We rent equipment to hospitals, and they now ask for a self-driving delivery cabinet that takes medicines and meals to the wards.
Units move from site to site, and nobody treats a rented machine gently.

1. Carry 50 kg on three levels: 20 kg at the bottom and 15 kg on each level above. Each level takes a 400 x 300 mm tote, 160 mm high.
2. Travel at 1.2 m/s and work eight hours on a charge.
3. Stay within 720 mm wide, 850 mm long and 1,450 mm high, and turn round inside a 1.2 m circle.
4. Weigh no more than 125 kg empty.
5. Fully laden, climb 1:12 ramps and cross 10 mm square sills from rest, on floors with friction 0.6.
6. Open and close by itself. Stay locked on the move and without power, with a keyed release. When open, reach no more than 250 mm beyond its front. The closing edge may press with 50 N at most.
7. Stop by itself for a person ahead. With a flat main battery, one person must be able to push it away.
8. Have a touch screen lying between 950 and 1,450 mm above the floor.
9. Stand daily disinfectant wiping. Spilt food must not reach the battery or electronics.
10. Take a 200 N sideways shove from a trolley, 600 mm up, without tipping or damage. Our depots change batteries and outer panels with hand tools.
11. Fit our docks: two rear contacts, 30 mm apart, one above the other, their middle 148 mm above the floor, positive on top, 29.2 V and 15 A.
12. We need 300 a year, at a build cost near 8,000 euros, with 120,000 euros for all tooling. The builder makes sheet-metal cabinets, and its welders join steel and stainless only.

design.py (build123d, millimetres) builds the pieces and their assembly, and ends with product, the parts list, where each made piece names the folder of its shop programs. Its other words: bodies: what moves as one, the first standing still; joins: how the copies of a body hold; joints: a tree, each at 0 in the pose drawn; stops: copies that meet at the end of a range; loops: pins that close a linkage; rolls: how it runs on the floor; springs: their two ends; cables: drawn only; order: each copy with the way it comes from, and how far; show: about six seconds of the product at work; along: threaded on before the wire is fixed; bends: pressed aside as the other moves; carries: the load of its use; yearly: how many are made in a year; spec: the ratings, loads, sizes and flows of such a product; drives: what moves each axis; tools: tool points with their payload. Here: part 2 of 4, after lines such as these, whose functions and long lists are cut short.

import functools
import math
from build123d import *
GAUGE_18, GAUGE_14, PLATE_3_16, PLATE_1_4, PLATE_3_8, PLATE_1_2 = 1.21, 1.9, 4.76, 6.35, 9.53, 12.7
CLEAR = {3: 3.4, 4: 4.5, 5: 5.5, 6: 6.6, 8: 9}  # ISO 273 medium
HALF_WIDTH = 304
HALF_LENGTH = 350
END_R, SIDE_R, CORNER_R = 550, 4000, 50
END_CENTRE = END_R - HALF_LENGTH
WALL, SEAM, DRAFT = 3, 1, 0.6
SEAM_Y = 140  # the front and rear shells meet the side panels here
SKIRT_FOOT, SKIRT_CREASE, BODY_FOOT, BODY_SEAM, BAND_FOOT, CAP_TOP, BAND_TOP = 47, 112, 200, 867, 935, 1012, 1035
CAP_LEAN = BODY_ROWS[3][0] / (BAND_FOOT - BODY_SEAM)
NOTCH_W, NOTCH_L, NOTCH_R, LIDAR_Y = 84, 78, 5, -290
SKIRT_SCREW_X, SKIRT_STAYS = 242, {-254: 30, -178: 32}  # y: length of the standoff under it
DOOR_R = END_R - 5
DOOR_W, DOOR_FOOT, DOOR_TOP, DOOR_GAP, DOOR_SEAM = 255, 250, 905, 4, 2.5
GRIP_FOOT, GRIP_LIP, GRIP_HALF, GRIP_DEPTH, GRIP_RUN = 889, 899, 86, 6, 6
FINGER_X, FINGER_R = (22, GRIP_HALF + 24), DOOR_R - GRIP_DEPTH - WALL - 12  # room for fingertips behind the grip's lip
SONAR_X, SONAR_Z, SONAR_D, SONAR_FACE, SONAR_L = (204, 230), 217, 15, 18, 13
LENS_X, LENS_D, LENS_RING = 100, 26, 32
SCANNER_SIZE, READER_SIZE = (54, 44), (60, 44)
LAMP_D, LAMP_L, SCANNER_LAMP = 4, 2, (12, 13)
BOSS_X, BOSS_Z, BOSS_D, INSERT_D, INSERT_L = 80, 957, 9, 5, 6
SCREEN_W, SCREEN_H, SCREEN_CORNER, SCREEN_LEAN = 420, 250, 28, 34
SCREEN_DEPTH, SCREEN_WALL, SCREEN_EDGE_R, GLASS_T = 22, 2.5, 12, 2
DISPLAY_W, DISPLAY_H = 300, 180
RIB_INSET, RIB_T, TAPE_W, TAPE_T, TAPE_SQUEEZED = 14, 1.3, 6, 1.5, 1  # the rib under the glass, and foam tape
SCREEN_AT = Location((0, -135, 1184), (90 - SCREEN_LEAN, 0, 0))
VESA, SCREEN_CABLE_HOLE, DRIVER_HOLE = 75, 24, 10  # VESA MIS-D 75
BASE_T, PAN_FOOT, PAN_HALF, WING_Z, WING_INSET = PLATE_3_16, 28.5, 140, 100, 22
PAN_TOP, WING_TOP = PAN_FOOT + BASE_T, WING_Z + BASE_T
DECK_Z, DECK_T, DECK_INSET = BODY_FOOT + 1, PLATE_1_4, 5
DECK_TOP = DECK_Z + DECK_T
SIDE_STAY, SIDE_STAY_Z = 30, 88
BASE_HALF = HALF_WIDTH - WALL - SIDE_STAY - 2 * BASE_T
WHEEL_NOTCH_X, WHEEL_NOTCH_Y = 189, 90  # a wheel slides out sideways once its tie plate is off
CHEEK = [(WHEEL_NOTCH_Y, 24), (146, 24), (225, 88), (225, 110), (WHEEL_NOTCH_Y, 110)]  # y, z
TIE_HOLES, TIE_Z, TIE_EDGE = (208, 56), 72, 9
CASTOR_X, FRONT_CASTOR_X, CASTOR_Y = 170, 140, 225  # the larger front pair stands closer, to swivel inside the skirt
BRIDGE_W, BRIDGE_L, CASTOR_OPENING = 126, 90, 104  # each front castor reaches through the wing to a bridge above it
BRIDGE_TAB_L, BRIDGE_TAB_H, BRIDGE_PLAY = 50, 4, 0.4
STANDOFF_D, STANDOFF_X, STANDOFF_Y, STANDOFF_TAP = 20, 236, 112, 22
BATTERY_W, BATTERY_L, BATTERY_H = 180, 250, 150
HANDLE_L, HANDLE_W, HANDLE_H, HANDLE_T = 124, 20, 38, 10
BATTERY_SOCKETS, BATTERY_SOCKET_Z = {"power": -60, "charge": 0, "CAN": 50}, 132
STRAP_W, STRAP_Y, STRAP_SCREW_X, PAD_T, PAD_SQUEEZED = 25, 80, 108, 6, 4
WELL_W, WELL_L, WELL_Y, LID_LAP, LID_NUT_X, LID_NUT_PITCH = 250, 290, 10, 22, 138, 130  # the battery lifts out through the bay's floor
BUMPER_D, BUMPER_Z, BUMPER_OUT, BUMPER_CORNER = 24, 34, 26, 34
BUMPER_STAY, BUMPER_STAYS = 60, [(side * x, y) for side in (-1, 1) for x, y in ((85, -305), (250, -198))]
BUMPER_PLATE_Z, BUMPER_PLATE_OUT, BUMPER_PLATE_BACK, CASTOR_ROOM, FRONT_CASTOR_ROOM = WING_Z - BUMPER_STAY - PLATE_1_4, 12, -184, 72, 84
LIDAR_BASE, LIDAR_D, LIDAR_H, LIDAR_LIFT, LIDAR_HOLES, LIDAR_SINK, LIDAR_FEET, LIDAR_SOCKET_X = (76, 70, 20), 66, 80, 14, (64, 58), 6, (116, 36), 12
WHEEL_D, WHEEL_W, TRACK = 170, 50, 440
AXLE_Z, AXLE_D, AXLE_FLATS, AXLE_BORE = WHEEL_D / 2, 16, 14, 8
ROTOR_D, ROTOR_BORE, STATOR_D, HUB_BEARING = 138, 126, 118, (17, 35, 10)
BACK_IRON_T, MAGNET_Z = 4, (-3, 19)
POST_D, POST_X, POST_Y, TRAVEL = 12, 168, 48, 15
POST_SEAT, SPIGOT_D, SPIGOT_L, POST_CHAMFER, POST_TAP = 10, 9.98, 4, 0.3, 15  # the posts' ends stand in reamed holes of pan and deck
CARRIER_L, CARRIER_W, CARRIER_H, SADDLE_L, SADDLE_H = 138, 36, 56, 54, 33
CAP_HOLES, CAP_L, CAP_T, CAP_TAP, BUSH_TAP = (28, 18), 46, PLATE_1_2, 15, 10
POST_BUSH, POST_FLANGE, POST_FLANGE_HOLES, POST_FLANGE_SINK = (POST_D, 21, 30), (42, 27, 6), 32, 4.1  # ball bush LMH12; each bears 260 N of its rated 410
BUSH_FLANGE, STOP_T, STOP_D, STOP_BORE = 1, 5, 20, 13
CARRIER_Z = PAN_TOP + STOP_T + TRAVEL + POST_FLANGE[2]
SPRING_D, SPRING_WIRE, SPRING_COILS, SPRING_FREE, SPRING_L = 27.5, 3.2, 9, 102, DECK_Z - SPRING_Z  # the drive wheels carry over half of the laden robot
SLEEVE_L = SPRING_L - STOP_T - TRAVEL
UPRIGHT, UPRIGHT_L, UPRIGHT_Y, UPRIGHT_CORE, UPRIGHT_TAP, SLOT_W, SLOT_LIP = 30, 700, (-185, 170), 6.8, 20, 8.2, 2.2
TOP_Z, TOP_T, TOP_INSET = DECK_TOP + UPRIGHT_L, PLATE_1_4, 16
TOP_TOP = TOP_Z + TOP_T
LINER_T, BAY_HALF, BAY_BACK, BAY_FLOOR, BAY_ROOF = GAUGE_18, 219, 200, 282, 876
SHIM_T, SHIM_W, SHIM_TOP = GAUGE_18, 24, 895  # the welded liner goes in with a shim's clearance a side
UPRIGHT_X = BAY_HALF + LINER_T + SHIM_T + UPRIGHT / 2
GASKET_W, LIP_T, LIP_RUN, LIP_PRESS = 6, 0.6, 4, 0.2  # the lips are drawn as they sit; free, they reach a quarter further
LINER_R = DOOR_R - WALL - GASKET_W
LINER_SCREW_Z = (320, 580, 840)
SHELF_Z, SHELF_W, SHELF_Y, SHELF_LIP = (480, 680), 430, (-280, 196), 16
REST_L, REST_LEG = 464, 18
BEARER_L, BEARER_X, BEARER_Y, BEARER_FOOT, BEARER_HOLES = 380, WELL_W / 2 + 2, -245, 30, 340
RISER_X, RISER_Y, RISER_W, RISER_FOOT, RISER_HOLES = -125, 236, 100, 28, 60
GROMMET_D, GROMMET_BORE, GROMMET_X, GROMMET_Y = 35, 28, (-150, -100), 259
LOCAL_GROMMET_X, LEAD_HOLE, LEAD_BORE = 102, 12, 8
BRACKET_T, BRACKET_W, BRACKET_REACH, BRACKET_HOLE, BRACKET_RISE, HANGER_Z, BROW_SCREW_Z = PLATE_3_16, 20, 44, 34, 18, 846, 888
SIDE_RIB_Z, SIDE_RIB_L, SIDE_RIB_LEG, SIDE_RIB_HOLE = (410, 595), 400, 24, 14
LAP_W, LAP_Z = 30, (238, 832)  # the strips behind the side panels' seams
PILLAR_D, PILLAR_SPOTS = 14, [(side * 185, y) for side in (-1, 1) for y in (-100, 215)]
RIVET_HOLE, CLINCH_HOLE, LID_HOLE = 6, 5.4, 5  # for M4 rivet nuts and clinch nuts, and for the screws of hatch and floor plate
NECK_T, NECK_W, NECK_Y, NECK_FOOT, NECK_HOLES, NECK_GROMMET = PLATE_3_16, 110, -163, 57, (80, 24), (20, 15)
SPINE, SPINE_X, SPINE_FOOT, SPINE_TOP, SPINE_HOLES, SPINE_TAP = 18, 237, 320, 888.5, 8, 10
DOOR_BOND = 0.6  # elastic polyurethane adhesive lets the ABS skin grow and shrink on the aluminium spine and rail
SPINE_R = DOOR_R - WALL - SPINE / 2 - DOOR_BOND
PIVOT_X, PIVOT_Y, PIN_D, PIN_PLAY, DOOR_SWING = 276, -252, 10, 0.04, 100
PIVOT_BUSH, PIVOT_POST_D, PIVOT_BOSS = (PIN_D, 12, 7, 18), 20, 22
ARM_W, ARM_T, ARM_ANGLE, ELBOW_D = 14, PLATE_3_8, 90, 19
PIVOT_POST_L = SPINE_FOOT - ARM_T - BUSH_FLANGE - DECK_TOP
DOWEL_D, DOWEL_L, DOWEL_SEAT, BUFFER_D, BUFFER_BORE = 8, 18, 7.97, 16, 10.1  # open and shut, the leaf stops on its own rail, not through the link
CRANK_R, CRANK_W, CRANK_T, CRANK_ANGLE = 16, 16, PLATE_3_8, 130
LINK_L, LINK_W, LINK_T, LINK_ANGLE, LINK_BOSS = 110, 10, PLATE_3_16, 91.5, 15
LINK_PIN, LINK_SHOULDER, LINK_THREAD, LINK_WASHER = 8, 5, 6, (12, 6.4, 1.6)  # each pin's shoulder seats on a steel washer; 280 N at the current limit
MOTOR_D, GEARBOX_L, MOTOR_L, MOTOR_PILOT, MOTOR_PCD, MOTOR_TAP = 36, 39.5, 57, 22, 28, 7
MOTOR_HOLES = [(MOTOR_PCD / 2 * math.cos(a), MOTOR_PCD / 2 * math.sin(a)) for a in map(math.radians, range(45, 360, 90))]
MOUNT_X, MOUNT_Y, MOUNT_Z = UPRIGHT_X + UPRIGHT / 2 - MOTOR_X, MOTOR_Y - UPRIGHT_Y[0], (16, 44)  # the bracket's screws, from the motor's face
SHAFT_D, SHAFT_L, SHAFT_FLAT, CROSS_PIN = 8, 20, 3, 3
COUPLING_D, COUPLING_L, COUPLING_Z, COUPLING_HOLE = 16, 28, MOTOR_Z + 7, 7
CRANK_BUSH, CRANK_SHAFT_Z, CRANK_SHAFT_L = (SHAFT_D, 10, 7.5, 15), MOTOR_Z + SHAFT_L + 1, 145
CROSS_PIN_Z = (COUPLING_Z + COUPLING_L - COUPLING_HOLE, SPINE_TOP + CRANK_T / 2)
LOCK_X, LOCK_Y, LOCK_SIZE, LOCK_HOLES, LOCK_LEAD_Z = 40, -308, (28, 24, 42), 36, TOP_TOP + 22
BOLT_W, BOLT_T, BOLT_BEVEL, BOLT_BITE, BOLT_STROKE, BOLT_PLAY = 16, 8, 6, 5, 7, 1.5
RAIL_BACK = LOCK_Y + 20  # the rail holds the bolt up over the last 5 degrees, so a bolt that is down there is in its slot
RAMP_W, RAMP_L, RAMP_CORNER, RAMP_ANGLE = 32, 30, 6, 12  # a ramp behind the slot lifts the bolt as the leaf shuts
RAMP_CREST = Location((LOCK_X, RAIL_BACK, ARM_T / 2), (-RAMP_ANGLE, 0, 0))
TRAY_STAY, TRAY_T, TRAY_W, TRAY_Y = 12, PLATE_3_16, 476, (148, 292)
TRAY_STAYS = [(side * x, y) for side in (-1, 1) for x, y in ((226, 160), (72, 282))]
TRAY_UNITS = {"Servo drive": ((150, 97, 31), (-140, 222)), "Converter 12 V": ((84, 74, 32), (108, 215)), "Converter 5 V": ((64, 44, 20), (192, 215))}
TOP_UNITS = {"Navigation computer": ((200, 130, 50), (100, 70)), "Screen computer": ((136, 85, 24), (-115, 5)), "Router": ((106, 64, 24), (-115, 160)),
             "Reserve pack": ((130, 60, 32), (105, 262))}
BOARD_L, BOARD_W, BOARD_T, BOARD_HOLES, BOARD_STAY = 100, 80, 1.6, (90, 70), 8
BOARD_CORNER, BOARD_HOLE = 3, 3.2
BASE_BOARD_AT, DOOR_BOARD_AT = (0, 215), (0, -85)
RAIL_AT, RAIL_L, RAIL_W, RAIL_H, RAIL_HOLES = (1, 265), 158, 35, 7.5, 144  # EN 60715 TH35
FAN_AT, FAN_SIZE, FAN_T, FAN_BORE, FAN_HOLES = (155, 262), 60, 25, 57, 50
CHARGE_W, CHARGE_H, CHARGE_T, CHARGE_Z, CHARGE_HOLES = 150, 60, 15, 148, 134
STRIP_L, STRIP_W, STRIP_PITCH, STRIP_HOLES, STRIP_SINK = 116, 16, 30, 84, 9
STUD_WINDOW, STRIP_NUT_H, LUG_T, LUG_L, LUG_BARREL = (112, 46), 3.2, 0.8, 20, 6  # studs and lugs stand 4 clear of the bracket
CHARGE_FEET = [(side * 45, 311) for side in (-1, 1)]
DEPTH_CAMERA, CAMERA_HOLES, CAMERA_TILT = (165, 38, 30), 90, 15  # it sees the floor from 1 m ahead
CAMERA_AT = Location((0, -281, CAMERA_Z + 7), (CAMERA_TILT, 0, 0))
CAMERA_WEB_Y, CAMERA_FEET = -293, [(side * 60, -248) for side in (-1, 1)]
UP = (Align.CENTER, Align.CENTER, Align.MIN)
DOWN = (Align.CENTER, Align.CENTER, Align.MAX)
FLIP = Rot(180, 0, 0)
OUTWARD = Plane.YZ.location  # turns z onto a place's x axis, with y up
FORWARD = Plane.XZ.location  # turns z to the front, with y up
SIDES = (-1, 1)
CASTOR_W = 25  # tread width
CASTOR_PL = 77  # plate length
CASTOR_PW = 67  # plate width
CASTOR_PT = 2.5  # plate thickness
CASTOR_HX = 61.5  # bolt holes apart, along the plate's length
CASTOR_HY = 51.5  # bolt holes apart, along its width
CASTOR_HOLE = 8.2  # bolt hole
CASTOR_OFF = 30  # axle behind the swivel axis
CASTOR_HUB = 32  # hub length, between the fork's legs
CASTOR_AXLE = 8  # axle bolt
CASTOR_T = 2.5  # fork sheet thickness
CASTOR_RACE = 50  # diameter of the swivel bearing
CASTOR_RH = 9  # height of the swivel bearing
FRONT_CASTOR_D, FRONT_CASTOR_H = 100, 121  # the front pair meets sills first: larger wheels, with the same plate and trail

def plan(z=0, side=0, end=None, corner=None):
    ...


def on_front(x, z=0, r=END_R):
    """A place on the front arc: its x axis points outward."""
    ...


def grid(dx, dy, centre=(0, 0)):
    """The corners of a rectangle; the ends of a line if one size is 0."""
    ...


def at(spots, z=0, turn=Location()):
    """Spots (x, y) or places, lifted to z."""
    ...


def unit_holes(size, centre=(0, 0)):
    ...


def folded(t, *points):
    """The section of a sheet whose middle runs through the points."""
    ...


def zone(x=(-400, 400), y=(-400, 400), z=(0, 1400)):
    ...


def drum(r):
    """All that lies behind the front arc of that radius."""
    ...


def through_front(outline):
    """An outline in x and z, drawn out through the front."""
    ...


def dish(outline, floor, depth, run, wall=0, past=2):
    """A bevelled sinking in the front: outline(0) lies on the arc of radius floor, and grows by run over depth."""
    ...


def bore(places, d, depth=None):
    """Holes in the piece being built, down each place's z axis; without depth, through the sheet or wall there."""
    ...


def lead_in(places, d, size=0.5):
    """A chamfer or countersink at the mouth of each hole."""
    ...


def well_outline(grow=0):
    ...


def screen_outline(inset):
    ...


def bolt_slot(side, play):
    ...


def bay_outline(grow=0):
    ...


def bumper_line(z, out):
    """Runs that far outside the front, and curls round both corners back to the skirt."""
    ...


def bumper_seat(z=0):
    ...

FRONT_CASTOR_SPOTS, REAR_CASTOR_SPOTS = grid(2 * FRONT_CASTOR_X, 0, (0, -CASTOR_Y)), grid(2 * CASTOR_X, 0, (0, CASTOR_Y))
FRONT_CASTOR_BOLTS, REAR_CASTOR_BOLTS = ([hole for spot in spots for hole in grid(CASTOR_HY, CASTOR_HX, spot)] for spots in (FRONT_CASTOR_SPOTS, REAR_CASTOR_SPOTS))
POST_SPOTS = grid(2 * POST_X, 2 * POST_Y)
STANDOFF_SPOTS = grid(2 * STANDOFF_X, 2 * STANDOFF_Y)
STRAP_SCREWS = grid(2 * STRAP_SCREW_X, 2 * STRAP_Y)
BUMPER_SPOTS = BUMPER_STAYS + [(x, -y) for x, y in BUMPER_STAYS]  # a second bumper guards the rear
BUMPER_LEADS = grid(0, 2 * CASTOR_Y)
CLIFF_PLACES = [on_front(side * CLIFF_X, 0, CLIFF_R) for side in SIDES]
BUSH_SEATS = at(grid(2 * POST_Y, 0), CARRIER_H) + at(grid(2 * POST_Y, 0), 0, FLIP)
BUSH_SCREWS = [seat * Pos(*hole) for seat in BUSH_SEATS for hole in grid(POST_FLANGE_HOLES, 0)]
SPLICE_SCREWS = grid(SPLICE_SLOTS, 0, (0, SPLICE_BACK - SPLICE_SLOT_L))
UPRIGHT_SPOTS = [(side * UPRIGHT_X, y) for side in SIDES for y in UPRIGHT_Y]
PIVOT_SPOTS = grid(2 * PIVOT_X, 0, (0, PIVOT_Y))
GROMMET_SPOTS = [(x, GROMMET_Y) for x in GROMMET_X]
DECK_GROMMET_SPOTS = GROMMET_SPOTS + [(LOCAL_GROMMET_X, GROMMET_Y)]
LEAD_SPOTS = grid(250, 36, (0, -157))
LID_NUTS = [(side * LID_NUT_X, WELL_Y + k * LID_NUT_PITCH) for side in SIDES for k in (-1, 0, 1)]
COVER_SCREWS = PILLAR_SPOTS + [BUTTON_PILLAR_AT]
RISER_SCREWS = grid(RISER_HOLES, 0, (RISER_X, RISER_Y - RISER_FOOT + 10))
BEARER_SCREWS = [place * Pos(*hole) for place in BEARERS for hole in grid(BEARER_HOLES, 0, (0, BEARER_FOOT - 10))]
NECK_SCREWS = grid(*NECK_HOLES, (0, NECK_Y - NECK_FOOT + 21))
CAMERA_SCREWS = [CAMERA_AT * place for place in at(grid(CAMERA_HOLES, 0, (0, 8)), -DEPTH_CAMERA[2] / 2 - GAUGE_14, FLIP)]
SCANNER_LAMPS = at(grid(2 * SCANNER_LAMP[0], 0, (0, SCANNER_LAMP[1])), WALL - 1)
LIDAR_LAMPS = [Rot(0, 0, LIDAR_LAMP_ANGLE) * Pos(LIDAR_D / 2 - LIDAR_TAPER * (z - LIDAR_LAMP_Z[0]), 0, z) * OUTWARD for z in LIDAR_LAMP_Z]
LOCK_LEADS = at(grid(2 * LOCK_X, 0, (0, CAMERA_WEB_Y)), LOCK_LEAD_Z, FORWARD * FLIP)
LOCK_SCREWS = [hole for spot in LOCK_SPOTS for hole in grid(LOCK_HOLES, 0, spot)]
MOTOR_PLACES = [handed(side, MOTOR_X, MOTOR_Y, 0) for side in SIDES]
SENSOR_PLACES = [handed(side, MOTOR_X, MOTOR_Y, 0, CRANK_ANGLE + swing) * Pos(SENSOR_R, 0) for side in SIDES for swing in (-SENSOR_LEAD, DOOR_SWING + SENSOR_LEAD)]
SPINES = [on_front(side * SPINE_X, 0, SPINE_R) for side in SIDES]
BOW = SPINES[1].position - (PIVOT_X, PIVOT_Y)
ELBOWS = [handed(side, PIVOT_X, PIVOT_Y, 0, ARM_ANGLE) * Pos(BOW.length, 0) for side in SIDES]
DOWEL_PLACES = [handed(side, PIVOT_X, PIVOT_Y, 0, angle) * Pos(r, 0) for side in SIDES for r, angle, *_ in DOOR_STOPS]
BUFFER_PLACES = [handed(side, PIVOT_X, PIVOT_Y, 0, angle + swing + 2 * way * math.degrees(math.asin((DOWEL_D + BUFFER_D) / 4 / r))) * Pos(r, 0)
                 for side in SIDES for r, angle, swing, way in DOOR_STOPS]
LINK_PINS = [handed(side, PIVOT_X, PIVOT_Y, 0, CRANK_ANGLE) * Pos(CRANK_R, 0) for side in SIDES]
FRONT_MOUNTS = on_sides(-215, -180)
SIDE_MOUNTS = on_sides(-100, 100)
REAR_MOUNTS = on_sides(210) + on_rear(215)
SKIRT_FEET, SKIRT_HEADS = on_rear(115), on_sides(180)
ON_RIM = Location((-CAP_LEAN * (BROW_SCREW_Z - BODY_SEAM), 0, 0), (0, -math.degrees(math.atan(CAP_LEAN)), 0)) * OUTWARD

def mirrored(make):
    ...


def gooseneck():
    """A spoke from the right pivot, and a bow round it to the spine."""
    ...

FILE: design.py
@functools.cache
def make_door_rail():
    """The right leaf's upper gooseneck, drawn on to the lock bolt; its front edge follows the skin and leaves room for fingers behind the grip."""
    inside = DOOR_R - WALL - DOOR_BOND
    with BuildPart() as rail:
        with BuildSketch():
            with Locations((0, END_CENTRE)):
                Circle(inside)
            with Locations((0, -HALF_LENGTH)):
                Rectangle(2 * FINGER_X[1], 100, mode=Mode.SUBTRACT)
            with Locations((0, END_CENTRE)):
                Circle(inside - GRIP_DEPTH)
            with Locations((sum(FINGER_X) / 2, -HALF_LENGTH)):
                Rectangle(FINGER_X[1] - FINGER_X[0], 100, mode=Mode.SUBTRACT)
            with Locations((0, END_CENTRE)):
                Circle(FINGER_R)
            Polygon((8, -400), (SPINE_X, -400), (SPINE_X, PIVOT_Y + BOW.Y), (PIVOT_X - BOW.length, PIVOT_Y), (LOCK_X + 20, RAIL_BACK), (8, RAIL_BACK), align=None, mode=Mode.INTERSECT)
            add(gooseneck())
            with Locations(LINK_PINS[1] * Pos(-CRANK_R / 2, 0)):
                SlotCenterToCenter(CRANK_R, CRANK_W)
            with Locations(ELBOWS[1]):
                Circle(ELBOW_D / 2)
            with Locations((LOCK_X, RAIL_BACK)):
                RectangleRounded(RAMP_W, 2 * RAMP_L, RAMP_CORNER)
        extrude(amount=ARM_T / 2, both=True)
        with Locations(RAMP_CREST):
            Box(RAMP_W + 2, 3 * RAMP_L, ARM_T, align=UP, mode=Mode.SUBTRACT)
        fillet(rail.edges().filter_by(Axis.Z).sort_by_distance((PIVOT_X - BOW.length - ARM_W / 2, PIVOT_Y))[0], 12)
        bore([(PIVOT_X, PIVOT_Y)], 8)
        bore(DOWEL_PLACES[2:], DOWEL_SEAT)
        bore(LINK_PINS[1:], LINK_THREAD)
        bore([SPINES[1] * place for place in at(grid(SPINE_HOLES, 0))], CLEAR[4])
        extrude(bolt_slot(1, BOLT_PLAY), ARM_T, both=True, mode=Mode.SUBTRACT)
    return rail.part


def make_left_door_rail():
    return mirrored(make_door_rail)


def make_pivot_post():
    return pillar(PIVOT_POST_D, PIVOT_POST_L, 8)


def make_buffer_ring():
    return tube(BUFFER_D, BUFFER_BORE, STOP_T)


def make_crank():
    with BuildPart() as crank:
        with BuildSketch():
            with Locations((CRANK_R / 2, 0)):
                SlotCenterToCenter(CRANK_R, CRANK_W)
        extrude(amount=CRANK_T / 2, both=True)
        bore([(0, 0)], SHAFT_D)
        bore([(CRANK_R, 0)], LINK_THREAD)
        bore([FORWARD], CROSS_PIN)
    return crank.part


def make_crank_shaft():
    with BuildPart() as shaft:
        Cylinder((SHAFT_D - PIN_PLAY) / 2, CRANK_SHAFT_L, align=UP)
        chamfer(shaft.edges().filter_by(GeomType.CIRCLE), 0.5)
        bore([Pos(0, 0, z - CRANK_SHAFT_Z) * FORWARD for z in CROSS_PIN_Z], CROSS_PIN)
    return shaft.part


def make_shaft_coupling():
    with BuildPart() as coupling:
        Cylinder(COUPLING_D / 2, COUPLING_L, align=UP)
        chamfer(coupling.edges().filter_by(GeomType.CIRCLE), 0.5)
        bore([(0, 0, COUPLING_L)], SHAFT_D, COUPLING_L)
        bore([Pos(COUPLING_D / 2, 0, COUPLING_HOLE) * OUTWARD], 4, COUPLING_D / 2)
        bore([Pos(0, 0, COUPLING_L - COUPLING_HOLE) * FORWARD], CROSS_PIN)
    return coupling.part


def make_motor_bracket():
    """Holes at both ends of its leg let it serve on either side."""
    t = GAUGE_14
    with BuildPart() as bracket:
        extrude(Plane.XZ * folded(t, (MOUNT_X + t / 2, MOUNT_Z[1] + 10), (MOUNT_X + t / 2, t / 2), (MOTOR_D / 2, t / 2)), MOUNT_Y + 10, both=True)
        bore([(0, 0)], MOTOR_PILOT + 0.2)
        bore(MOTOR_HOLES, CLEAR[3])
        bore([Pos(MOUNT_X, side * MOUNT_Y, z) * OUTWARD for side in SIDES for z in MOUNT_Z], CLEAR[5])
    return bracket.part


def make_door_link():
    eyes = [(0, 0), (LINK_L, 0)]
    with BuildPart() as link:
        with BuildSketch() as outline:
            Rectangle(LINK_L, LINK_W, align=(Align.MIN, Align.CENTER))
            with Locations(*eyes):
                Circle(LINK_BOSS / 2)
            fillet(outline.edges().filter_by(Axis.X).vertices(), 5)
        extrude(amount=LINK_T / 2, both=True)
        bore(eyes, LINK_PIN)
    return link.part


# ---- Base and suspension

def make_base_pan():
    """A well for the battery and wheels between two raised wings for the castors."""
    low, high, wall = PAN_FOOT + BASE_T / 2, WING_Z + BASE_T / 2, PAN_HALF - BASE_T / 2
    with BuildPart() as pan:
        extrude(Plane.YZ * folded(BASE_T, (-HALF_LENGTH, high), (-wall, high), (-wall, low), (wall, low), (wall, high), (HALF_LENGTH, high)), BASE_HALF, both=True)
        extrude(plan(0, WING_INSET), BODY_FOOT, mode=Mode.INTERSECT)
        with BuildSketch(Plane.XY.offset(PAN_FOOT)):
            with Locations(*grid(2 * BASE_HALF, 0)):
                RectangleRounded(2 * (BASE_HALF - WHEEL_NOTCH_X), 2 * WHEEL_NOTCH_Y, 12)
        extrude(amount=BASE_T, mode=Mode.SUBTRACT)
        with BuildSketch(Plane.XY.offset(WING_Z)):
            with Locations(*FRONT_CASTOR_SPOTS):
                Circle(CASTOR_OPENING / 2)
                with GridLocations(BRIDGE_W - BASE_T, 0, 2, 1):
                    Rectangle(BASE_T + BRIDGE_PLAY, BRIDGE_TAB_L + BRIDGE_PLAY)
        extrude(amount=BASE_T, mode=Mode.SUBTRACT)
        bore(at(POST_SPOTS, PAN_FOOT), POST_SEAT)
        bore(at(STANDOFF_SPOTS, PAN_FOOT) + at(REAR_CASTOR_BOLTS + BUMPER_SPOTS, WING_Z), CLEAR[8])
        bore(at(STRAP_SCREWS, PAN_FOOT), 4)
        bore(at([(side * SKIRT_SCREW_X, y) for side in SIDES for y in SKIRT_STAYS], WING_Z), 4)
        bore(at(TRAY_STAYS + CHARGE_FEET + grid(*LIDAR_FEET, (0, LIDAR_Y)), WING_Z) + at(SKIRT_FEET, WING_Z, Pos(-BRACKET_HOLE, 0)), 4)
        bore(at(BUMPER_LEADS, WING_Z), LEAD_HOLE)
    return pan.part


def make_castor_bridge():
    """A channel over a front castor; its legs stand on the wing, with a tab in each slot."""
    t, leg = BASE_T, (BRIDGE_W - BASE_T) / 2
    top = FRONT_CASTOR_H - WING_TOP + t / 2
    with BuildPart() as bridge:
        extrude(Plane.XZ * folded(t, (-leg, 0), (-leg, top), (leg, top), (leg, 0)), BRIDGE_L / 2, both=True)
        with Locations(*grid(2 * leg, 0)):
            Box(t, BRIDGE_TAB_L, BRIDGE_TAB_H, align=DOWN)
        chamfer(bridge.edges().filter_by(Axis.X).group_by(Axis.Z)[0], 1)
        bore(at(grid(CASTOR_HY, CASTOR_HX), top), CLEAR[8])
    return bridge.part


def make_base_cheek():
    with BuildPart() as cheek:
        with BuildSketch():
            Polygon(*CHEEK, align=None)
        extrude(amount=BASE_T / 2, both=True)
        bore(grid(0, TIE_HOLES[1], (TIE_HOLES[0] / 2, TIE_Z)), 4)
    return cheek.part


def make_tie_plate():
    with BuildPart() as tie:
        with BuildSketch():
            RectangleRounded(TIE_HOLES[0] + 2 * TIE_EDGE, TIE_HOLES[1] + 2 * TIE_EDGE, TIE_EDGE)
        extrude(amount=BASE_T)
        bore(grid(*TIE_HOLES), CLEAR[4])
        bore([(0, SIDE_STAY_Z - TIE_Z)], 4)
    return tie.part


def make_battery_tray():
    t, end = GAUGE_14, BATTERY_L / 2 + 1.5
    with BuildPart() as tray:
        extrude(Plane.YZ * folded(t, (-end, 30), (-end, t / 2), (end, t / 2), (end, 30)), BATTERY_W / 2 - 6, both=True)
    return tray.part


def make_battery_strap():
    t = GAUGE_18
    side, top, end = BATTERY_W / 2 + 1, GAUGE_14 + BATTERY_H + PAD_SQUEEZED + t / 2, STRAP_SCREW_X + 10
    with BuildPart() as strap:
        extrude(Plane.XZ * folded(t, (-end, t / 2), (-side, t / 2), (-side, top), (side, top), (side, t / 2), (end, t / 2)), STRAP_W / 2, both=True)
        bore(grid(2 * STRAP_SCREW_X, 0), CLEAR[4])
    return strap.part


def make_wheel_carrier():
    """A saddle for the axle between two towers for the ball bushes."""
    with BuildPart() as carrier:
        Box(CARRIER_L, CARRIER_W, CARRIER_H, align=UP)
        with Locations((0, 0, SADDLE_H)):
            Box(SADDLE_L, CARRIER_W, CARRIER_H, align=UP, mode=Mode.SUBTRACT)
        with Locations((0, 0, AXLE_Z - AXLE_D / 2 - CARRIER_Z)):
            Box(AXLE_FLATS, CARRIER_W, AXLE_D, align=UP, mode=Mode.SUBTRACT)
        bore(BUSH_SEATS[:2], POST_BUSH[1], CARRIER_H)
        lead_in(BUSH_SEATS, POST_BUSH[1])
        bore(BUSH_SCREWS, 4, BUSH_TAP)
        bore(at(grid(*CAP_HOLES), SADDLE_H), 6, CAP_TAP)
    return carrier.part


def make_axle_cap():
    with BuildPart() as cap:
        with BuildSketch():
            RectangleRounded(CAP_L, CARRIER_W, 4)
        extrude(amount=CAP_T)
        bore(at(grid(*CAP_HOLES), CAP_T), CLEAR[6], CAP_T)
    return cap.part


def pillar(d, length, thread, depth=None):
    """A round bar, tapped at both ends."""
    with BuildPart() as bar:
        Cylinder(d / 2, length, align=UP)
        chamfer(bar.edges().filter_by(GeomType.CIRCLE), 0.5)
        bore([Pos(0, 0, length), FLIP], thread, depth or 2.5 * thread)
    return bar.part


def make_guide_post():
    length = DECK_Z - PAN_TOP
    with BuildPart() as post:
        Cylinder(POST_D / 2, length, align=UP)
        chamfer(post.edges().filter_by(GeomType.CIRCLE), POST_CHAMFER)
        with Locations(Pos(0, 0, length), FLIP):
            Cylinder(SPIGOT_D / 2, SPIGOT_L, align=UP)
        ends = post.edges().group_by(Axis.Z)
        chamfer(ends[0] + ends[-1], 0.5)
        bore([Pos(0, 0, length + SPIGOT_L), FLIP * Pos(0, 0, SPIGOT_L)], 6, POST_TAP)
    return post.part


def make_deck_standoff():
    return pillar(STANDOFF_D, DECK_Z - PAN_TOP, 8, STANDOFF_TAP)


def make_cap_pillar():
    return pillar(PILLAR_D, CAP_TOP - WALL - TOP_TOP, 4)


def make_button_pillar():
    return pillar(PILLAR_D, BAND_TOP - WALL - TOP_TOP, 4)


def make_bumper_post():
    return pillar(STANDOFF_D, BUMPER_STAY, 8)


def tube(d, hole, length):
    with BuildPart() as ring:
        with BuildSketch():
            Circle(d / 2)
            Circle(hole / 2, mode=Mode.SUBTRACT)
        extrude(amount=length)
    return ring.part


def make_wheel_spring():
    return tube(SPRING_D, SPRING_D - 2 * SPRING_WIRE, SPRING_L)


def make_stop_sleeve():
    return tube(STOP_D, STOP_BORE, SLEEVE_L)


def make_stop_ring():
    return tube(STOP_D, STOP_BORE - 0.8, STOP_T)

def make_bumper_carrier():
    with BuildPart() as carrier:
        with BuildSketch():
            add(bumper_seat())
            add(plan(0, WING_INSET))  # behind the bumper's ends it keeps under the skirt
            split(bisect_by=Plane.XZ.offset(-BUMPER_PLATE_BACK))
            with Locations(*FRONT_CASTOR_SPOTS):
                Circle(FRONT_CASTOR_ROOM, mode=Mode.SUBTRACT)
            with Locations(*[(x, -y) for x, y in REAR_CASTOR_SPOTS]):  # the same plate serves at the rear
                Circle(CASTOR_ROOM, mode=Mode.SUBTRACT)
            with Locations((0, BUMPER_PLATE_BACK)):
                RectangleRounded(2 * CASTOR_X, 190, 20, mode=Mode.SUBTRACT)
        extrude(amount=PLATE_1_4)
        bore(BUMPER_STAYS, CLEAR[8])
        bore(CLIFF_PLACES, SONAR_D)
    return carrier.part


def make_lidar_bracket():
    t, side, end = GAUGE_14, LIDAR_BASE[0] / 2 + 4, LIDAR_FEET[0] / 2 + 9
    with BuildPart() as bracket:
        extrude(Plane.XZ * folded(t, (-end, t / 2), (-side, t / 2), (-side, LIDAR_LIFT - t / 2), (side, LIDAR_LIFT - t / 2), (side, t / 2), (end, t / 2)), LIDAR_BASE[1] / 2 + 2, both=True)
        bore(grid(*LIDAR_FEET), CLEAR[4])
        bore(at(grid(*LIDAR_HOLES), LIDAR_LIFT), CLINCH_HOLE)
    return bracket.part


def make_electronics_tray():
    with BuildPart() as tray:
        with BuildSketch():
            with Locations((0, sum(TRAY_Y) / 2)):
                RectangleRounded(TRAY_W, TRAY_Y[1] - TRAY_Y[0], 6)
            add(plan(0, WING_INSET), mode=Mode.INTERSECT)
        extrude(amount=TRAY_T)
        bore(TRAY_STAYS, CLEAR[4])
        bore([hole for unit in TRAY_UNITS.values() for hole in unit_holes(*unit)], 4)
        bore(grid(*BOARD_HOLES, BASE_BOARD_AT), 3)
    return tray.part


def make_charging_bracket():
    t = BRACKET_T
    web = HALF_LENGTH - CHARGE_T - t / 2
    with BuildPart() as bracket:
        extrude(Plane.YZ * folded(t, (CHARGE_FEET[0][1] - 9, WING_TOP + t / 2), (web, WING_TOP + t / 2), (web, CHARGE_Z + CHARGE_H / 2 + 4)), CHARGE_W / 2, both=True)
        with BuildSketch(Plane.XZ.offset(-web)):
            with Locations((0, CHARGE_Z)):
                RectangleRounded(*STUD_WINDOW, 6)
        extrude(amount=t, both=True, mode=Mode.SUBTRACT)
        bore(at(CHARGE_FEET, WING_TOP), CLEAR[4])
        bore(at(grid(CHARGE_HOLES, 0, (0, web)), CHARGE_Z, FORWARD), 4)
    return bracket.part


def make_charging_block():
    with BuildPart() as block:
        with BuildSketch():
            RectangleRounded(CHARGE_W, CHARGE_H, 8)
        extrude(amount=CHARGE_T)
        bore(at(grid(CHARGE_HOLES, 0) + grid(STRIP_HOLES, STRIP_PITCH), CHARGE_T), CLEAR[4], CHARGE_T)
    return block.part


def make_charging_strip():
    with BuildPart() as strip:
        with BuildSketch():
            SlotOverall(STRIP_L, STRIP_W)
        extrude(amount=PLATE_3_16)
        bore(grid(STRIP_HOLES, 0), CLEAR[4])
        lead_in(at(grid(STRIP_HOLES, 0), PLATE_3_16), CLEAR[4], (STRIP_SINK - CLEAR[4]) / 2)  # ISO 10642 M4
    return strip.part


# ---- Cabinet frame

def make_deck_plate():
    with BuildPart() as deck:
        extrude(plan(0, DECK_INSET), DECK_T)
        extrude(well_outline(), DECK_T, mode=Mode.SUBTRACT)
        bore(STANDOFF_SPOTS + UPRIGHT_SPOTS + PIVOT_SPOTS, CLEAR[8])
        bore(POST_SPOTS, POST_SEAT)
        bore(SPLICE_SCREWS, LINK_THREAD)
        bore(DECK_GROMMET_SPOTS, GROMMET_D)
        bore([FAN_AT], FAN_BORE)
        bore(BEARER_SCREWS + at(RISER_SCREWS + grid(FAN_HOLES, FAN_HOLES, FAN_AT) + grid(RAIL_HOLES, 0, RAIL_AT)), 4)
        bore(at(FRONT_MOUNTS[:2] + SIDE_MOUNTS + REAR_MOUNTS + SKIRT_HEADS, 0, Pos(-BRACKET_HOLE, 0)), 4)
    return deck.part


def make_top_plate():
    with BuildPart() as plate:
        with BuildSketch():
            add(plan(0, TOP_INSET))
            with Locations((0, -HALF_LENGTH)):
                Rectangle(2 * FINGER_X[1], 100, mode=Mode.SUBTRACT)
            add(plan(0, END_R - FINGER_R))
            with Locations(*PIVOT_SPOTS):
                Circle(PIVOT_BOSS / 2)
        extrude(amount=TOP_T)
        bore(UPRIGHT_SPOTS, CLEAR[8])
        bore(PIVOT_SPOTS, PIVOT_BUSH[1])
        bore(GROMMET_SPOTS, GROMMET_D)
        bore(LEAD_SPOTS, LEAD_HOLE)
        for side in SIDES:
            extrude(bolt_slot(side, 0.3), TOP_T, mode=Mode.SUBTRACT)
        bore(MOTOR_PLACES, CRANK_BUSH[1])
        bore(COVER_SCREWS + RISER_SCREWS, CLEAR[4])
        bore(BUFFER_PLACES, 6)
        bore(NECK_SCREWS, 5)
        bore(CAMERA_FEET + [hole for unit in TOP_UNITS.values() for hole in unit_holes(*unit)], 4)
        bore(at(FRONT_MOUNTS + SIDE_MOUNTS + REAR_MOUNTS, 0, Pos(-BRACKET_HOLE, 0)), 4)
        bore(SENSOR_PLACES + at(LOCK_SCREWS + grid(*BOARD_HOLES, DOOR_BOARD_AT)), 3)
    return plate.part


def upright_section():
    """30 x 30 profile with four slots 8 and a core hole for M8."""
    face, lip = UPRIGHT / 2, UPRIGHT / 2 - SLOT_LIP
    half = [(face, SLOT_W / 2), (lip, SLOT_W / 2), (lip, 8.2), (10, 8.2), (6, 4.2)]
    with BuildSketch() as section:
        Rectangle(UPRIGHT, UPRIGHT)
        chamfer(section.vertices(), 1)
        with PolarLocations(0, 4):
            Polygon(*half, *[(x, -y) for x, y in reversed(half)], align=None, mode=Mode.SUBTRACT)
        Circle(UPRIGHT_CORE / 2, mode=Mode.SUBTRACT)
    return section.sketch


def make_upright():
    with BuildPart() as upright:
        extrude(upright_section(), UPRIGHT_L)
        bore([Pos(0, 0, UPRIGHT_L), FLIP], 8, UPRIGHT_TAP)
    return upright.part


def make_liner_wrap():
    """Floor, back and roof of the bay."""
    low, high, back = BAY_FLOOR - LINER_T / 2, BAY_ROOF + LINER_T / 2, BAY_BACK + LINER_T / 2
    with BuildPart() as wrap:
        extrude(Plane.YZ * folded(LINER_T, (-HALF_LENGTH, low), (back, low), (back, high), (-HALF_LENGTH, high)), BAY_HALF, both=True)
        add(drum(LINER_R), mode=Mode.INTERSECT)
        extrude(Plane.XY.offset(BAY_FLOOR) * well_outline(), -LINER_T, mode=Mode.SUBTRACT)
        bore(at(LID_NUTS, BAY_FLOOR), RIVET_HOLE + 0.1)
    return wrap.part


def make_floor_plate():
    with BuildPart() as lid:
        extrude(well_outline(LID_LAP), GAUGE_14)
        bore(LID_NUTS, LID_HOLE)
    return lid.part


def make_liner_side():
    front = on_front(BAY_HALF + LINER_T, 0, LINER_R).position.Y
    with BuildPart() as side:
        with Locations((front, BAY_FLOOR - LINER_T)):
            Box(BAY_BACK + LINER_T - front, BAY_ROOF - BAY_FLOOR + 2 * LINER_T, LINER_T, align=(Align.MIN, Align.MIN, Align.CENTER))
        bore([(y, z) for y in UPRIGHT_Y for z in LINER_SCREW_Z], CLEAR[5])
    return side.part


def make_liner_shim():
    """It stands on the deck, which brings its holes to the liner's."""
    with BuildPart() as shim:
        with Locations((0, DECK_TOP)):
            Box(SHIM_W, SHIM_TOP - DECK_TOP, SHIM_T, align=(Align.CENTER, Align.MIN, Align.CENTER))
        chamfer(shim.edges().filter_by(Axis.Z), 3)
        bore([(0, z) for z in LINER_SCREW_Z], CLEAR[6])
    return shim.part


def make_side_rib():
    """An angle across two uprights; its edge backs the side panel and the lap strips."""
    t, face = GAUGE_14, UPRIGHT_X + UPRIGHT / 2
    with BuildPart() as rib:
        extrude(Plane.XZ * folded(t, (face + t / 2, SIDE_RIB_LEG), (face + t / 2, 0), (HALF_WIDTH, 0)), SIDE_RIB_L / 2, both=True)
        with BuildSketch():
            add(plan(0, WALL + 0.3))
            Rectangle(2 * HALF_WIDTH, 2 * SEAM_Y - LAP_W - 4, mode=Mode.INTERSECT)
            add(plan(0, 2 * WALL + 0.4))
        extrude(amount=2 * SIDE_RIB_LEG, both=True, mode=Mode.INTERSECT)
        bore([Pos(face, y, SIDE_RIB_HOLE) * OUTWARD for y in UPRIGHT_Y], CLEAR[5])
    return rib.part


def make_shelf_rest():
    t = LINER_T
    with BuildPart() as rest:
        extrude(Plane.XZ * folded(t, (-t / 2, -REST_LEG), (-t / 2, -t / 2), (-REST_LEG, -t / 2)), REST_L / 2, both=True)
    return rest.part


def make_shelf():
    t, (front, back) = LINER_T, SHELF_Y
    with BuildPart() as shelf:
        extrude(Plane.YZ * folded(t, (front, -SHELF_LIP), (front, t / 2), (back, t / 2), (back, -SHELF_LIP)), SHELF_W / 2, both=True)
    return shelf.part


def make_floor_bearer():
    """A channel; its upper flange has holes for the floor's rivet nuts and for the driver."""
    t = LINER_T
    top, holes = BAY_FLOOR - DECK_TOP - 1.5 * t, grid(BEARER_HOLES, 0, (0, BEARER_FOOT - 10))
    with BuildPart() as bearer:
        extrude(Plane.YZ * folded(t, (BEARER_FOOT, top), (0, top), (0, t / 2), (BEARER_FOOT, t / 2)), BEARER_L / 2, both=True)
        bore(holes, CLEAR[4])
        bore(at(holes + [(k * LID_NUT_PITCH, LID_NUT_X - BEARER_X) for k in (-1, 0, 1)], top), DRIVER_HOLE)
    return bearer.part


def make_cable_riser():
    t = GAUGE_14
    holes = grid(RISER_HOLES, 0, (0, 10 - RISER_FOOT))
    with BuildPart() as riser:
        extrude(Plane.YZ * folded(t, (-RISER_FOOT, t / 2), (0, t / 2), (0, UPRIGHT_L - t / 2), (-RISER_FOOT, UPRIGHT_L - t / 2)), RISER_W / 2, both=True)
        with BuildSketch(Plane.XZ):  # slots for cable ties
            with Locations((0, UPRIGHT_L / 2)), GridLocations(25, 140, 4, 5):
                SlotOverall(10, 3.6, rotation=90)
        extrude(amount=t, both=True, mode=Mode.SUBTRACT)
        bore(holes, CLEAR[4])
        bore(at(holes, UPRIGHT_L), CLINCH_HOLE)
    return riser.part


def make_shell_bracket():
    """Its origin lies on the shell's outer face, level with the plate that it stands on."""
    t = BRACKET_T
    leg = -WALL - 0.1 - t / 2
    with BuildPart() as bracket:
        extrude(Plane.XZ * folded(t, (-BRACKET_REACH, t / 2), (leg, t / 2), (leg, BRACKET_RISE + 8)), BRACKET_W / 2, both=True)
        bore([(-BRACKET_HOLE, 0)], CLEAR[4])
        bore([Pos(leg, 0, BRACKET_RISE) * OUTWARD], 4)
    return bracket.part


def make_shell_hanger():
    """Reaches down from the top plate, along the cap's leaning rim, to the panel under it."""
    t = BRACKET_T
    leg, seam, hole = -WALL - 0.1 - t / 2, BODY_SEAM - TOP_TOP, HANGER_Z - TOP_TOP
    with BuildPart() as hanger:
        extrude(Plane.XZ * folded(t, (-BRACKET_REACH, t / 2), (leg - CAP_LEAN * (t / 2 - seam), t / 2), (leg, seam), (leg, hole - 10)), BRACKET_W / 2, both=True)
        bore([(-BRACKET_HOLE, 0)], CLEAR[4])
        bore([Pos(0, 0, hole) * OUTWARD, Pos(0, 0, BROW_SCREW_Z - TOP_TOP) * ON_RIM], 4)
    return hanger.part


def make_camera_bracket():
    """Its shelf tips the camera toward the floor; two holes in its foot pass the driver."""
    t, slope = GAUGE_14, math.tan(math.radians(CAMERA_TILT))
    web, tip = CAMERA_WEB_Y + t / 2, (CAMERA_AT * Pos(0, DEPTH_CAMERA[1] / 2, -DEPTH_CAMERA[2] / 2 - t / 2)).position
    with BuildPart() as bracket:
        extrude(Plane.YZ * folded(t, (CAMERA_FEET[0][1] + 9, TOP_TOP + t / 2), (web, TOP_TOP + t / 2), (web, tip.Z - slope * (tip.Y - web)), (tip.Y, tip.Z)), BOSS_X + 9, both=True)
        bore(at(CAMERA_FEET, TOP_TOP) + CAMERA_SCREWS + at(grid(2 * BOSS_X, 0, (0, web)), BOSS_Z, FORWARD), CLEAR[4])
        bore([(p.X, p.Y + slope * (p.Z - TOP_TOP), TOP_TOP) for p in (place.position for place in CAMERA_SCREWS)], DRIVER_HOLE)
        bore(LOCK_LEADS, LEAD_HOLE)
    return bracket.part


def make_screen_neck():
    t = NECK_T
    plate = SCREEN_AT * Pos(0, 0, -SCREEN_DEPTH - WALL - t / 2)
    tip = (plate * Pos(0, VESA / 2 + 14)).position
    knee = tip.Z - (tip.Y - NECK_Y) / math.tan(math.radians(SCREEN_LEAN))
    with BuildPart() as neck:
        extrude(Plane.YZ * folded(t, (NECK_Y - NECK_FOOT, TOP_TOP + t / 2), (NECK_Y, TOP_TOP + t / 2), (NECK_Y, knee), (tip.Y, tip.Z)), NECK_W / 2, both=True)
        bore(at(NECK_SCREWS, TOP_TOP), CLEAR[5])
        bore([plate * Pos(*spot) for spot in grid(VESA, VESA)], CLEAR[4])
        bore([plate * Pos(*spot) for spot in grid(VESA, 0)], CLEAR[5])
        bore([plate], NECK_GROMMET[0])
    return neck.part


def board():
    with BuildPart() as laminate:
        with BuildSketch():
            RectangleRounded(BOARD_L, BOARD_W, BOARD_CORNER)
        extrude(amount=BOARD_T)
        bore(grid(*BOARD_HOLES), BOARD_HOLE)
    return laminate.part


def make_base_board():
    return board()


def make_door_board():
    return board()


# ---- Hub motor, a bought unit; z runs outward from the middle of the tread

def turned(*points):
    """A solid of revolution about z through (radius, z)."""
    with BuildPart() as part:
        with BuildSketch(Plane.XZ):
            Polygon(*points, align=None)
        revolve(axis=Axis.Z)
    return part.part


def make_hub_axle():
    shoulder = POST_X + CARRIER_W / 2 - TRACK / 2
    with BuildPart() as axle:
        with BuildSketch(Plane.XY.offset(shoulder)):
            Circle(AXLE_D / 2)
            Rectangle(AXLE_FLATS - 0.06, AXLE_D, mode=Mode.INTERSECT)
        extrude(amount=-CARRIER_W - 2)
        chamfer(axle.edges().group_by(Axis.Z)[0], 0.5)
        with Locations((0, 0, shoulder)):
            Cylinder(HUB_BEARING[0] / 2, 22 - shoulder, align=UP)
        bore([(0, 0, 0)], AXLE_BORE, TRACK)
    return axle.part


def make_hub_stator():
    r, seat = STATOR_D / 2, HUB_BEARING[0] / 2
    with BuildPart() as stator:
        add(turned((seat, -3), (r, -3), (r, 19), (34, 19), (34, 3), (seat, 3)))
        with PolarLocations(r, 27):
            Box(32, 3, 40, mode=Mode.SUBTRACT)
    return stator.part


def make_hub_brake():
    return turned((HUB_BEARING[0] / 2, -18), (24, -18), (24, -21.7), (STATOR_D / 2, -21.7), (STATOR_D / 2, -3), (HUB_BEARING[0] / 2, -3))


def make_hub_encoder():
    return turned((HUB_BEARING[0] / 2, 3), (26, 3), (26, 9), (HUB_BEARING[0] / 2, 9))


def make_hub_rotor():
    r, inner, seat = ROTOR_D / 2, ROTOR_BORE / 2, HUB_BEARING[1] / 2
    with BuildPart() as rotor:
        add(turned((inner, -22), (r, -22), (r, 25), (24, 25), (22, 27), (0, 27), (0, 23), (15, 23), (15, 22), (seat, 22), (seat, 12), (22, 12), (22, 21), (inner, 21)))
        add(make_hub_back_iron(), mode=Mode.SUBTRACT)
    return rotor.part


def magnet_ring(inner, outer):
    return turned((inner, MAGNET_Z[0]), (outer, MAGNET_Z[0]), (outer, MAGNET_Z[1]), (inner, MAGNET_Z[1]))


def make_hub_back_iron():  # a steel ring, cast into the rotor, closes the flux behind the magnets
    return magnet_ring(ROTOR_BORE / 2, ROTOR_BORE / 2 + BACK_IRON_T)


def make_hub_cover():
    r, seat = ROTOR_D / 2, HUB_BEARING[1] / 2
    return turned((13, -32), (22, -32), (26, -25), (r, -25), (r, -22), (22, -22), (22, -19), (seat, -19), (seat, -29), (13, -29))


def make_hub_magnets():
    return magnet_ring(STATOR_D / 2 + 0.7, ROTOR_BORE / 2)


def make_hub_seal():
    lip = HUB_BEARING[0] / 2 - 0.5  # presses on the axle
    return turned((lip, -32), (13, -32), (13, -29.2), (11, -29.2), (11, -31), (lip, -30))


def make_bearing_inner_ring():  # 6003; its balls and cage count with the outer ring
    return tube(22.8, HUB_BEARING[0], HUB_BEARING[2])


def make_bearing_outer_ring():
    return tube(HUB_BEARING[1], 22.9, HUB_BEARING[2])


def make_tyre():
    with BuildPart() as tyre:
        Cylinder(WHEEL_D / 2, WHEEL_W)
        fillet(tyre.edges().filter_by(GeomType.CIRCLE), 8)
        Cylinder(ROTOR_D / 2, WHEEL_W, mode=Mode.SUBTRACT)
        with Locations((0, 0, -9), (0, 0, 9)):
            Torus(WHEEL_D / 2, 1.5, mode=Mode.SUBTRACT)
    return tyre.part


# ---- Other bought units

def make_castor_plate():
    with BuildPart() as plate:
        with Locations((0, 0, -CASTOR_PT / 2)):
            Box(CASTOR_PL, CASTOR_PW, CASTOR_PT)
        fillet(plate.edges().filter_by(Axis.Z), 2.5 * CASTOR_PT)
        with GridLocations(CASTOR_HX, CASTOR_HY, 2, 2):
            Hole(CASTOR_HOLE / 2)
        race, crown, pin = -CASTOR_PT - 0.45 * CASTOR_RH, -CASTOR_PT - CASTOR_RH - CASTOR_T - 0.2, CASTOR_AXLE / 2 + 1
        add(turned((0, -CASTOR_PT), (18, -CASTOR_PT), (23, race), (pin, race), (pin, crown), (7.4, crown), (4.8, crown - 2.4), (0, crown - 2.4)))  # upper race and king pin
    return plate.part


def make_castor_fork(d, height):
    top, axle = -CASTOR_PT - CASTOR_RH, d / 2 - height
    with BuildPart() as fork:
        with BuildSketch(Plane.YZ):  # bent sheet: a crown and two legs
            with Locations((0, top - height)):
                RectangleRounded(CASTOR_HUB + 2 * CASTOR_T, 2 * height, 2.5 * CASTOR_T)
                RectangleRounded(CASTOR_HUB, 2 * height - 2 * CASTOR_T, 1.5 * CASTOR_T, mode=Mode.SUBTRACT)
        extrude(amount=2 * d, both=True)
        with BuildSketch(Plane.XZ):  # outline from the side
            with Locations((-CASTOR_OFF, axle)):
                Circle(1.3 * CASTOR_AXLE)
            with Locations((0, top - CASTOR_RH / 2)):
                Rectangle(CASTOR_RACE, CASTOR_RH)
            make_hull()
        extrude(amount=d, both=True, mode=Mode.INTERSECT)
        with Locations((0, 0, top)):  # lower ball race
            Cone(CASTOR_RACE / 2, 0.46 * CASTOR_RACE, 0.5 * CASTOR_RH, align=(Align.CENTER, Align.CENTER, Align.MIN))
        with Locations((0, 0, top)):
            Cylinder(CASTOR_AXLE / 2 + 1.1, 3 * CASTOR_RH, mode=Mode.SUBTRACT)
        with Locations(Location((-CASTOR_OFF, 0, axle), (90, 0, 0))):
            Cylinder(CASTOR_AXLE / 2, CASTOR_HUB + 2 * CASTOR_T + 1.6 * CASTOR_AXLE)
        for side in (-1, 1):  # bolt head and nut
            with BuildSketch(Plane((-CASTOR_OFF, side * (CASTOR_HUB / 2 + CASTOR_T), axle), (1, 0, 0), (0, side, 0))):
                RegularPolygon(0.8 * CASTOR_AXLE, 6, major_radius=False)
            extrude(amount=0.65 * CASTOR_AXLE)
    return fork.part


def make_castor_wheel(d, height):
    with BuildPart() as wheel:
        with Locations(Location((-CASTOR_OFF, 0, d / 2 - height), (90, 0, 0))):
            Cylinder(d / 2, CASTOR_W)
        fillet(wheel.edges().filter_by(GeomType.CIRCLE), 0.16 * CASTOR_W)
        for side in (-1, 1):
            with Locations(Location((-CASTOR_OFF, side * CASTOR_W / 2, d / 2 - height), (90, 0, 0))):
                Cylinder(0.38 * d, 0.06 * CASTOR_W, mode=Mode.SUBTRACT)  # the rim lies in from the tread
                Cylinder(0.33 * d, 0.6 * CASTOR_W, mode=Mode.SUBTRACT)
        with Locations(Location((-CASTOR_OFF, 0, d / 2 - height), (90, 0, 0))):
            Cylinder(0.9 * CASTOR_AXLE + 2, CASTOR_HUB - 0.4)
            Cylinder(CASTOR_AXLE / 2 + 0.1, 2 * CASTOR_HUB, mode=Mode.SUBTRACT)
    return wheel.part


def make_bumper():
    with BuildPart() as bumper:
        path = bumper_line(BUMPER_Z, BUMPER_OUT - BUMPER_D / 2)
        with BuildSketch(Plane(path @ 0, (0, 1, 0), path % 0)):
            Circle(BUMPER_D / 2)
        sweep(path=path)
        fillet([edge for end in bumper.faces().filter_by(GeomType.PLANE) for edge in end.edges()], 8)
        extrude(bumper_seat(BUMPER_PLATE_Z), BUMPER_D, (0, 0, 1), mode=Mode.SUBTRACT)
    return bumper.part


def make_battery():
    with BuildPart() as battery:
        Box(BATTERY_W, BATTERY_L, BATTERY_H, align=UP)
        fillet(battery.edges(), 4)
        with Locations(*[(x, BATTERY_L / 2, BATTERY_SOCKET_Z) for x in BATTERY_SOCKETS.values()]):
            Box(30, 14, 16)
        with BuildSketch(Plane.XZ.shift_origin((0, 0, BATTERY_H))):  # handle
            RectangleRounded(HANDLE_L, 2 * HANDLE_H, 16)
            RectangleRounded(HANDLE_L - 2 * HANDLE_T, 2 * (HANDLE_H - HANDLE_T), 16 - HANDLE_T, mode=Mode.SUBTRACT)
            split(bisect_by=Plane.XZ, keep=Keep.BOTTOM)
        extrude(amount=HANDLE_W / 2, both=True)
    return battery.part


def make_lidar_base():
    with BuildPart() as base:
        Box(*LIDAR_BASE, align=UP)
        fillet(base.edges().filter_by(Axis.Z), 5)
        chamfer(base.edges().group_by(Axis.Z)[-1], 1.5)
        bore(at(grid(*LIDAR_HOLES), LIDAR_BASE[2]), CLEAR[4], LIDAR_BASE[2])  # in the corners of the skirt's opening
        bore(at(grid(*LIDAR_HOLES), LIDAR_BASE[2]), 8, LIDAR_SINK)
        with Locations(*at(grid(2 * LIDAR_SOCKET_X, 0, (0, LIDAR_BASE[1] / 2)), 7, FORWARD)):  # M12 sockets
            Cylinder(6, 12, align=DOWN)
    return base.part


def make_lidar_head():
    r, foot = LIDAR_D / 2, LIDAR_BASE[2]
    with BuildPart() as head:
        add(turned((0, foot), (r, foot), (r, foot + 8), (r - 4, LIDAR_H - 12), (r, LIDAR_H - 10), (r, LIDAR_H - 2), (r - 2, LIDAR_H), (0, LIDAR_H)))
        bore(LIDAR_LAMPS, LAMP_D, LAMP_L)
    return head.part


def make_lamp():
    with BuildPart() as lamp:
        Cylinder(LAMP_D / 2, LAMP_L, align=DOWN)
        fillet(lamp.edges().group_by(Axis.Z)[-1], 0.5)
    return lamp.part


def make_snap_sensor(wall):
    """In a rubber sleeve whose barb catches behind the wall."""
    r, rim = SONAR_D / 2, SONAR_FACE / 2
    return turned((0, -SONAR_L), (r - 0.5, -SONAR_L), (r - 0.5, -wall - 4), (r + 0.5, -wall - 0.1), (r, -wall - 0.1), (r, 0), (rim, 0), (rim - 0.5, 1), (r, 1), (r, 0.4), (0, 0.4))


def make_depth_camera():
    with BuildPart() as camera:
        Box(*DEPTH_CAMERA)
        fillet(camera.edges().filter_by(Axis.Y), 8)
        bore(at([(x, -DEPTH_CAMERA[1] / 2) for x in (-38, 12, 38)], 0, FORWARD), 14, 2)
        bore(at(grid(CAMERA_HOLES, 0, (0, 8)), -DEPTH_CAMERA[2] / 2, FLIP), 4, 8)
        with Locations((0, DEPTH_CAMERA[1] / 2)):
            Box(16, 12, 9)
    return camera.part


def make_video_camera():
    r, ring = LENS_D / 2, LENS_RING / 2
    return turned((0, -24), (r, -24), (r, 0), (ring, 0), (ring - 1, 2), (r - 1, 2), (6, -1), (5, 0.5), (0, 1.5))


def make_microphone():
    r, ring = LENS_D / 2, LENS_RING / 2
    with BuildPart() as microphone:
        add(turned((0, -24), (r, -24), (r, 0), (ring, 0), (ring - 1, 2), (r - 1, 2), (r - 2, 0.5), (0, 0.5)))
        bore(at(PolarLocations(5, 6).locations, 0.5), 2, 3)
    return microphone.part


def panel_module(size, deep):
    with BuildPart() as module:
        with BuildSketch():
            RectangleRounded(size[0] - 1, size[1] - 1, 3)
        extrude(amount=WALL)
        Box(size[0] - 16, size[1] - 12, deep, align=DOWN)
    return module.part


def make_code_scanner():
    with BuildPart() as scanner:
        add(panel_module(SCANNER_SIZE, 24))
        with BuildSketch(Plane.XY.offset(WALL)):
            Rectangle(SCANNER_SIZE[0] - 8, SCANNER_SIZE[1] - 7)
        extrude(amount=-2, taper=45, mode=Mode.SUBTRACT)
        bore([(0, 0, WALL)], 13, 9)
        bore(SCANNER_LAMPS, LAMP_D, LAMP_L)
    return scanner.part


def make_scanner_lens():
    return turned((0, WALL - 9), (6.5, WALL - 9), (6.5, 0.5), (4, 1.5), (0, 2))


def make_card_reader():
    return panel_module(READER_SIZE, 14)


def make_screen_glass():
    with BuildPart() as glass:
        extrude(screen_outline(SCREEN_WALL + 1.2), -GLASS_T)
    return glass.part


def foam_frame(outside, inside):
    with BuildPart() as tape:
        extrude(outside, TAPE_T)
        extrude(inside, TAPE_T, mode=Mode.SUBTRACT)
    return tape.part


def make_screen_gasket():
    return foam_frame(screen_outline(RIB_INSET - TAPE_W / 2), screen_outline(RIB_INSET + TAPE_W / 2))


def make_floor_gasket():
    return foam_frame(well_outline(1 + TAPE_W), well_outline(1))


def make_spine_bond():
    with BuildPart() as bond:
        with BuildSketch():
            with Locations((-SPINE_R, 0)):
                Circle(DOOR_R - WALL)
            with Locations((SPINE, 0)):
                Rectangle(SPINE, SPINE, mode=Mode.INTERSECT)
        extrude(amount=SPINE_TOP - SPINE_FOOT)
    return bond.part


def make_rail_bond():  # the dab at the rail's tip is left off
    with BuildPart() as bond:
        with BuildSketch():
            with Locations((0, END_CENTRE)):
                Circle(DOOR_R - WALL)
                Circle(DOOR_R - WALL - DOOR_BOND, mode=Mode.SUBTRACT)
            with Locations((FINGER_X[1], 0)):
                Rectangle(SPINE_X - FINGER_X[1], HALF_LENGTH, align=(Align.MIN, Align.MAX), mode=Mode.INTERSECT)
        extrude(amount=ARM_T / 2, both=True)
    return bond.part


def make_strap_pad():
    with BuildPart() as pad:
        Box(BATTERY_W - 20, STRAP_W, PAD_T, align=DOWN)
    return pad.part


def make_display():
    back = SCREEN_WALL - SCREEN_DEPTH
    with BuildPart() as display:
        with Locations((0, 0, back)):
            Box(DISPLAY_W, DISPLAY_H, -back - GLASS_T, align=UP)
            Box(16, 8, 6, align=UP, mode=Mode.SUBTRACT)  # socket
        bore(at(grid(VESA, VESA), back, FLIP), 4, 9)
    return display.part

def make_gasket():
    """A channel on the liner's rim, with a thin lip that leans outward and folds under the leaf."""
    def frame(outside, inside):
        return through_front(bay_outline(outside) - bay_outline(inside))

    root, high = LINER_R + 1, GASKET_W - 1
    with BuildPart() as gasket:
        add(dish(bay_outline, root, high, LIP_RUN, LIP_T) & drum(DOOR_R - WALL + LIP_PRESS))
        add(drum(root), mode=Mode.SUBTRACT)
        add(dish(bay_outline, root, high, LIP_RUN), mode=Mode.SUBTRACT)
        add(drum(root) & frame((LINER_T + GASKET_W) / 2, (LINER_T - GASKET_W) / 2))
        add(drum(LINER_R - GASKET_W), mode=Mode.SUBTRACT)
        add(drum(LINER_R) & frame(LINER_T, 0), mode=Mode.SUBTRACT)
    return gasket.part


def make_seam_seal():
    """Its foot lies on the back of the left leaf; its lip leans on the right leaf's edge."""
    edge, tip = DOOR_SEAM / 2, DOOR_SEAM / 2 + LIP_PRESS
    with BuildPart() as seal:
        with BuildSketch():
            Polygon((-7, 0.05), (-edge, 0.05), (tip, -2), (tip, -1.2), (-edge, 1), (-7, 1), align=None)
        extrude(amount=BAY_ROOF - BAY_FLOOR)
    return seal.part


def make_door_gearbox():
    with BuildPart() as gearbox:
        Cylinder(MOTOR_D / 2, GEARBOX_L, align=DOWN)
        chamfer(gearbox.edges().filter_by(GeomType.CIRCLE), 0.4)
        Cylinder(MOTOR_PILOT / 2, 2.5, align=UP)
        Cylinder(SHAFT_D / 2 + 0.05, 2 * MOTOR_TAP, mode=Mode.SUBTRACT)
        bore(MOTOR_HOLES, 3, MOTOR_TAP)
    return gearbox.part


def make_door_motor():
    with BuildPart() as motor:
        with Locations((0, 0, -GEARBOX_L)):
            Cylinder(MOTOR_D / 2 - 0.1, MOTOR_L, align=DOWN)
        fillet(motor.edges().group_by(Axis.Z)[0], 1)
        with Locations((0, 0, -GEARBOX_L - MOTOR_L)):
            Cylinder(5.7, 2, align=DOWN)  # rear bearing
            with Locations(*grid(23.6, 0)):
                Box(0.5, 3.2, 6, align=DOWN)  # blade terminals
    return motor.part


def make_door_motor_shaft():
    with BuildPart() as shaft:
        with Locations((0, 0, SHAFT_L)):
            Cylinder((SHAFT_D - PIN_PLAY) / 2, SHAFT_L + MOTOR_TAP, align=DOWN)
        chamfer(shaft.edges().group_by(Axis.Z)[-1], 0.4)
        add(zone((SHAFT_FLAT, SHAFT_D), z=(SHAFT_L - 15, SHAFT_L)), mode=Mode.SUBTRACT)
    return shaft.part
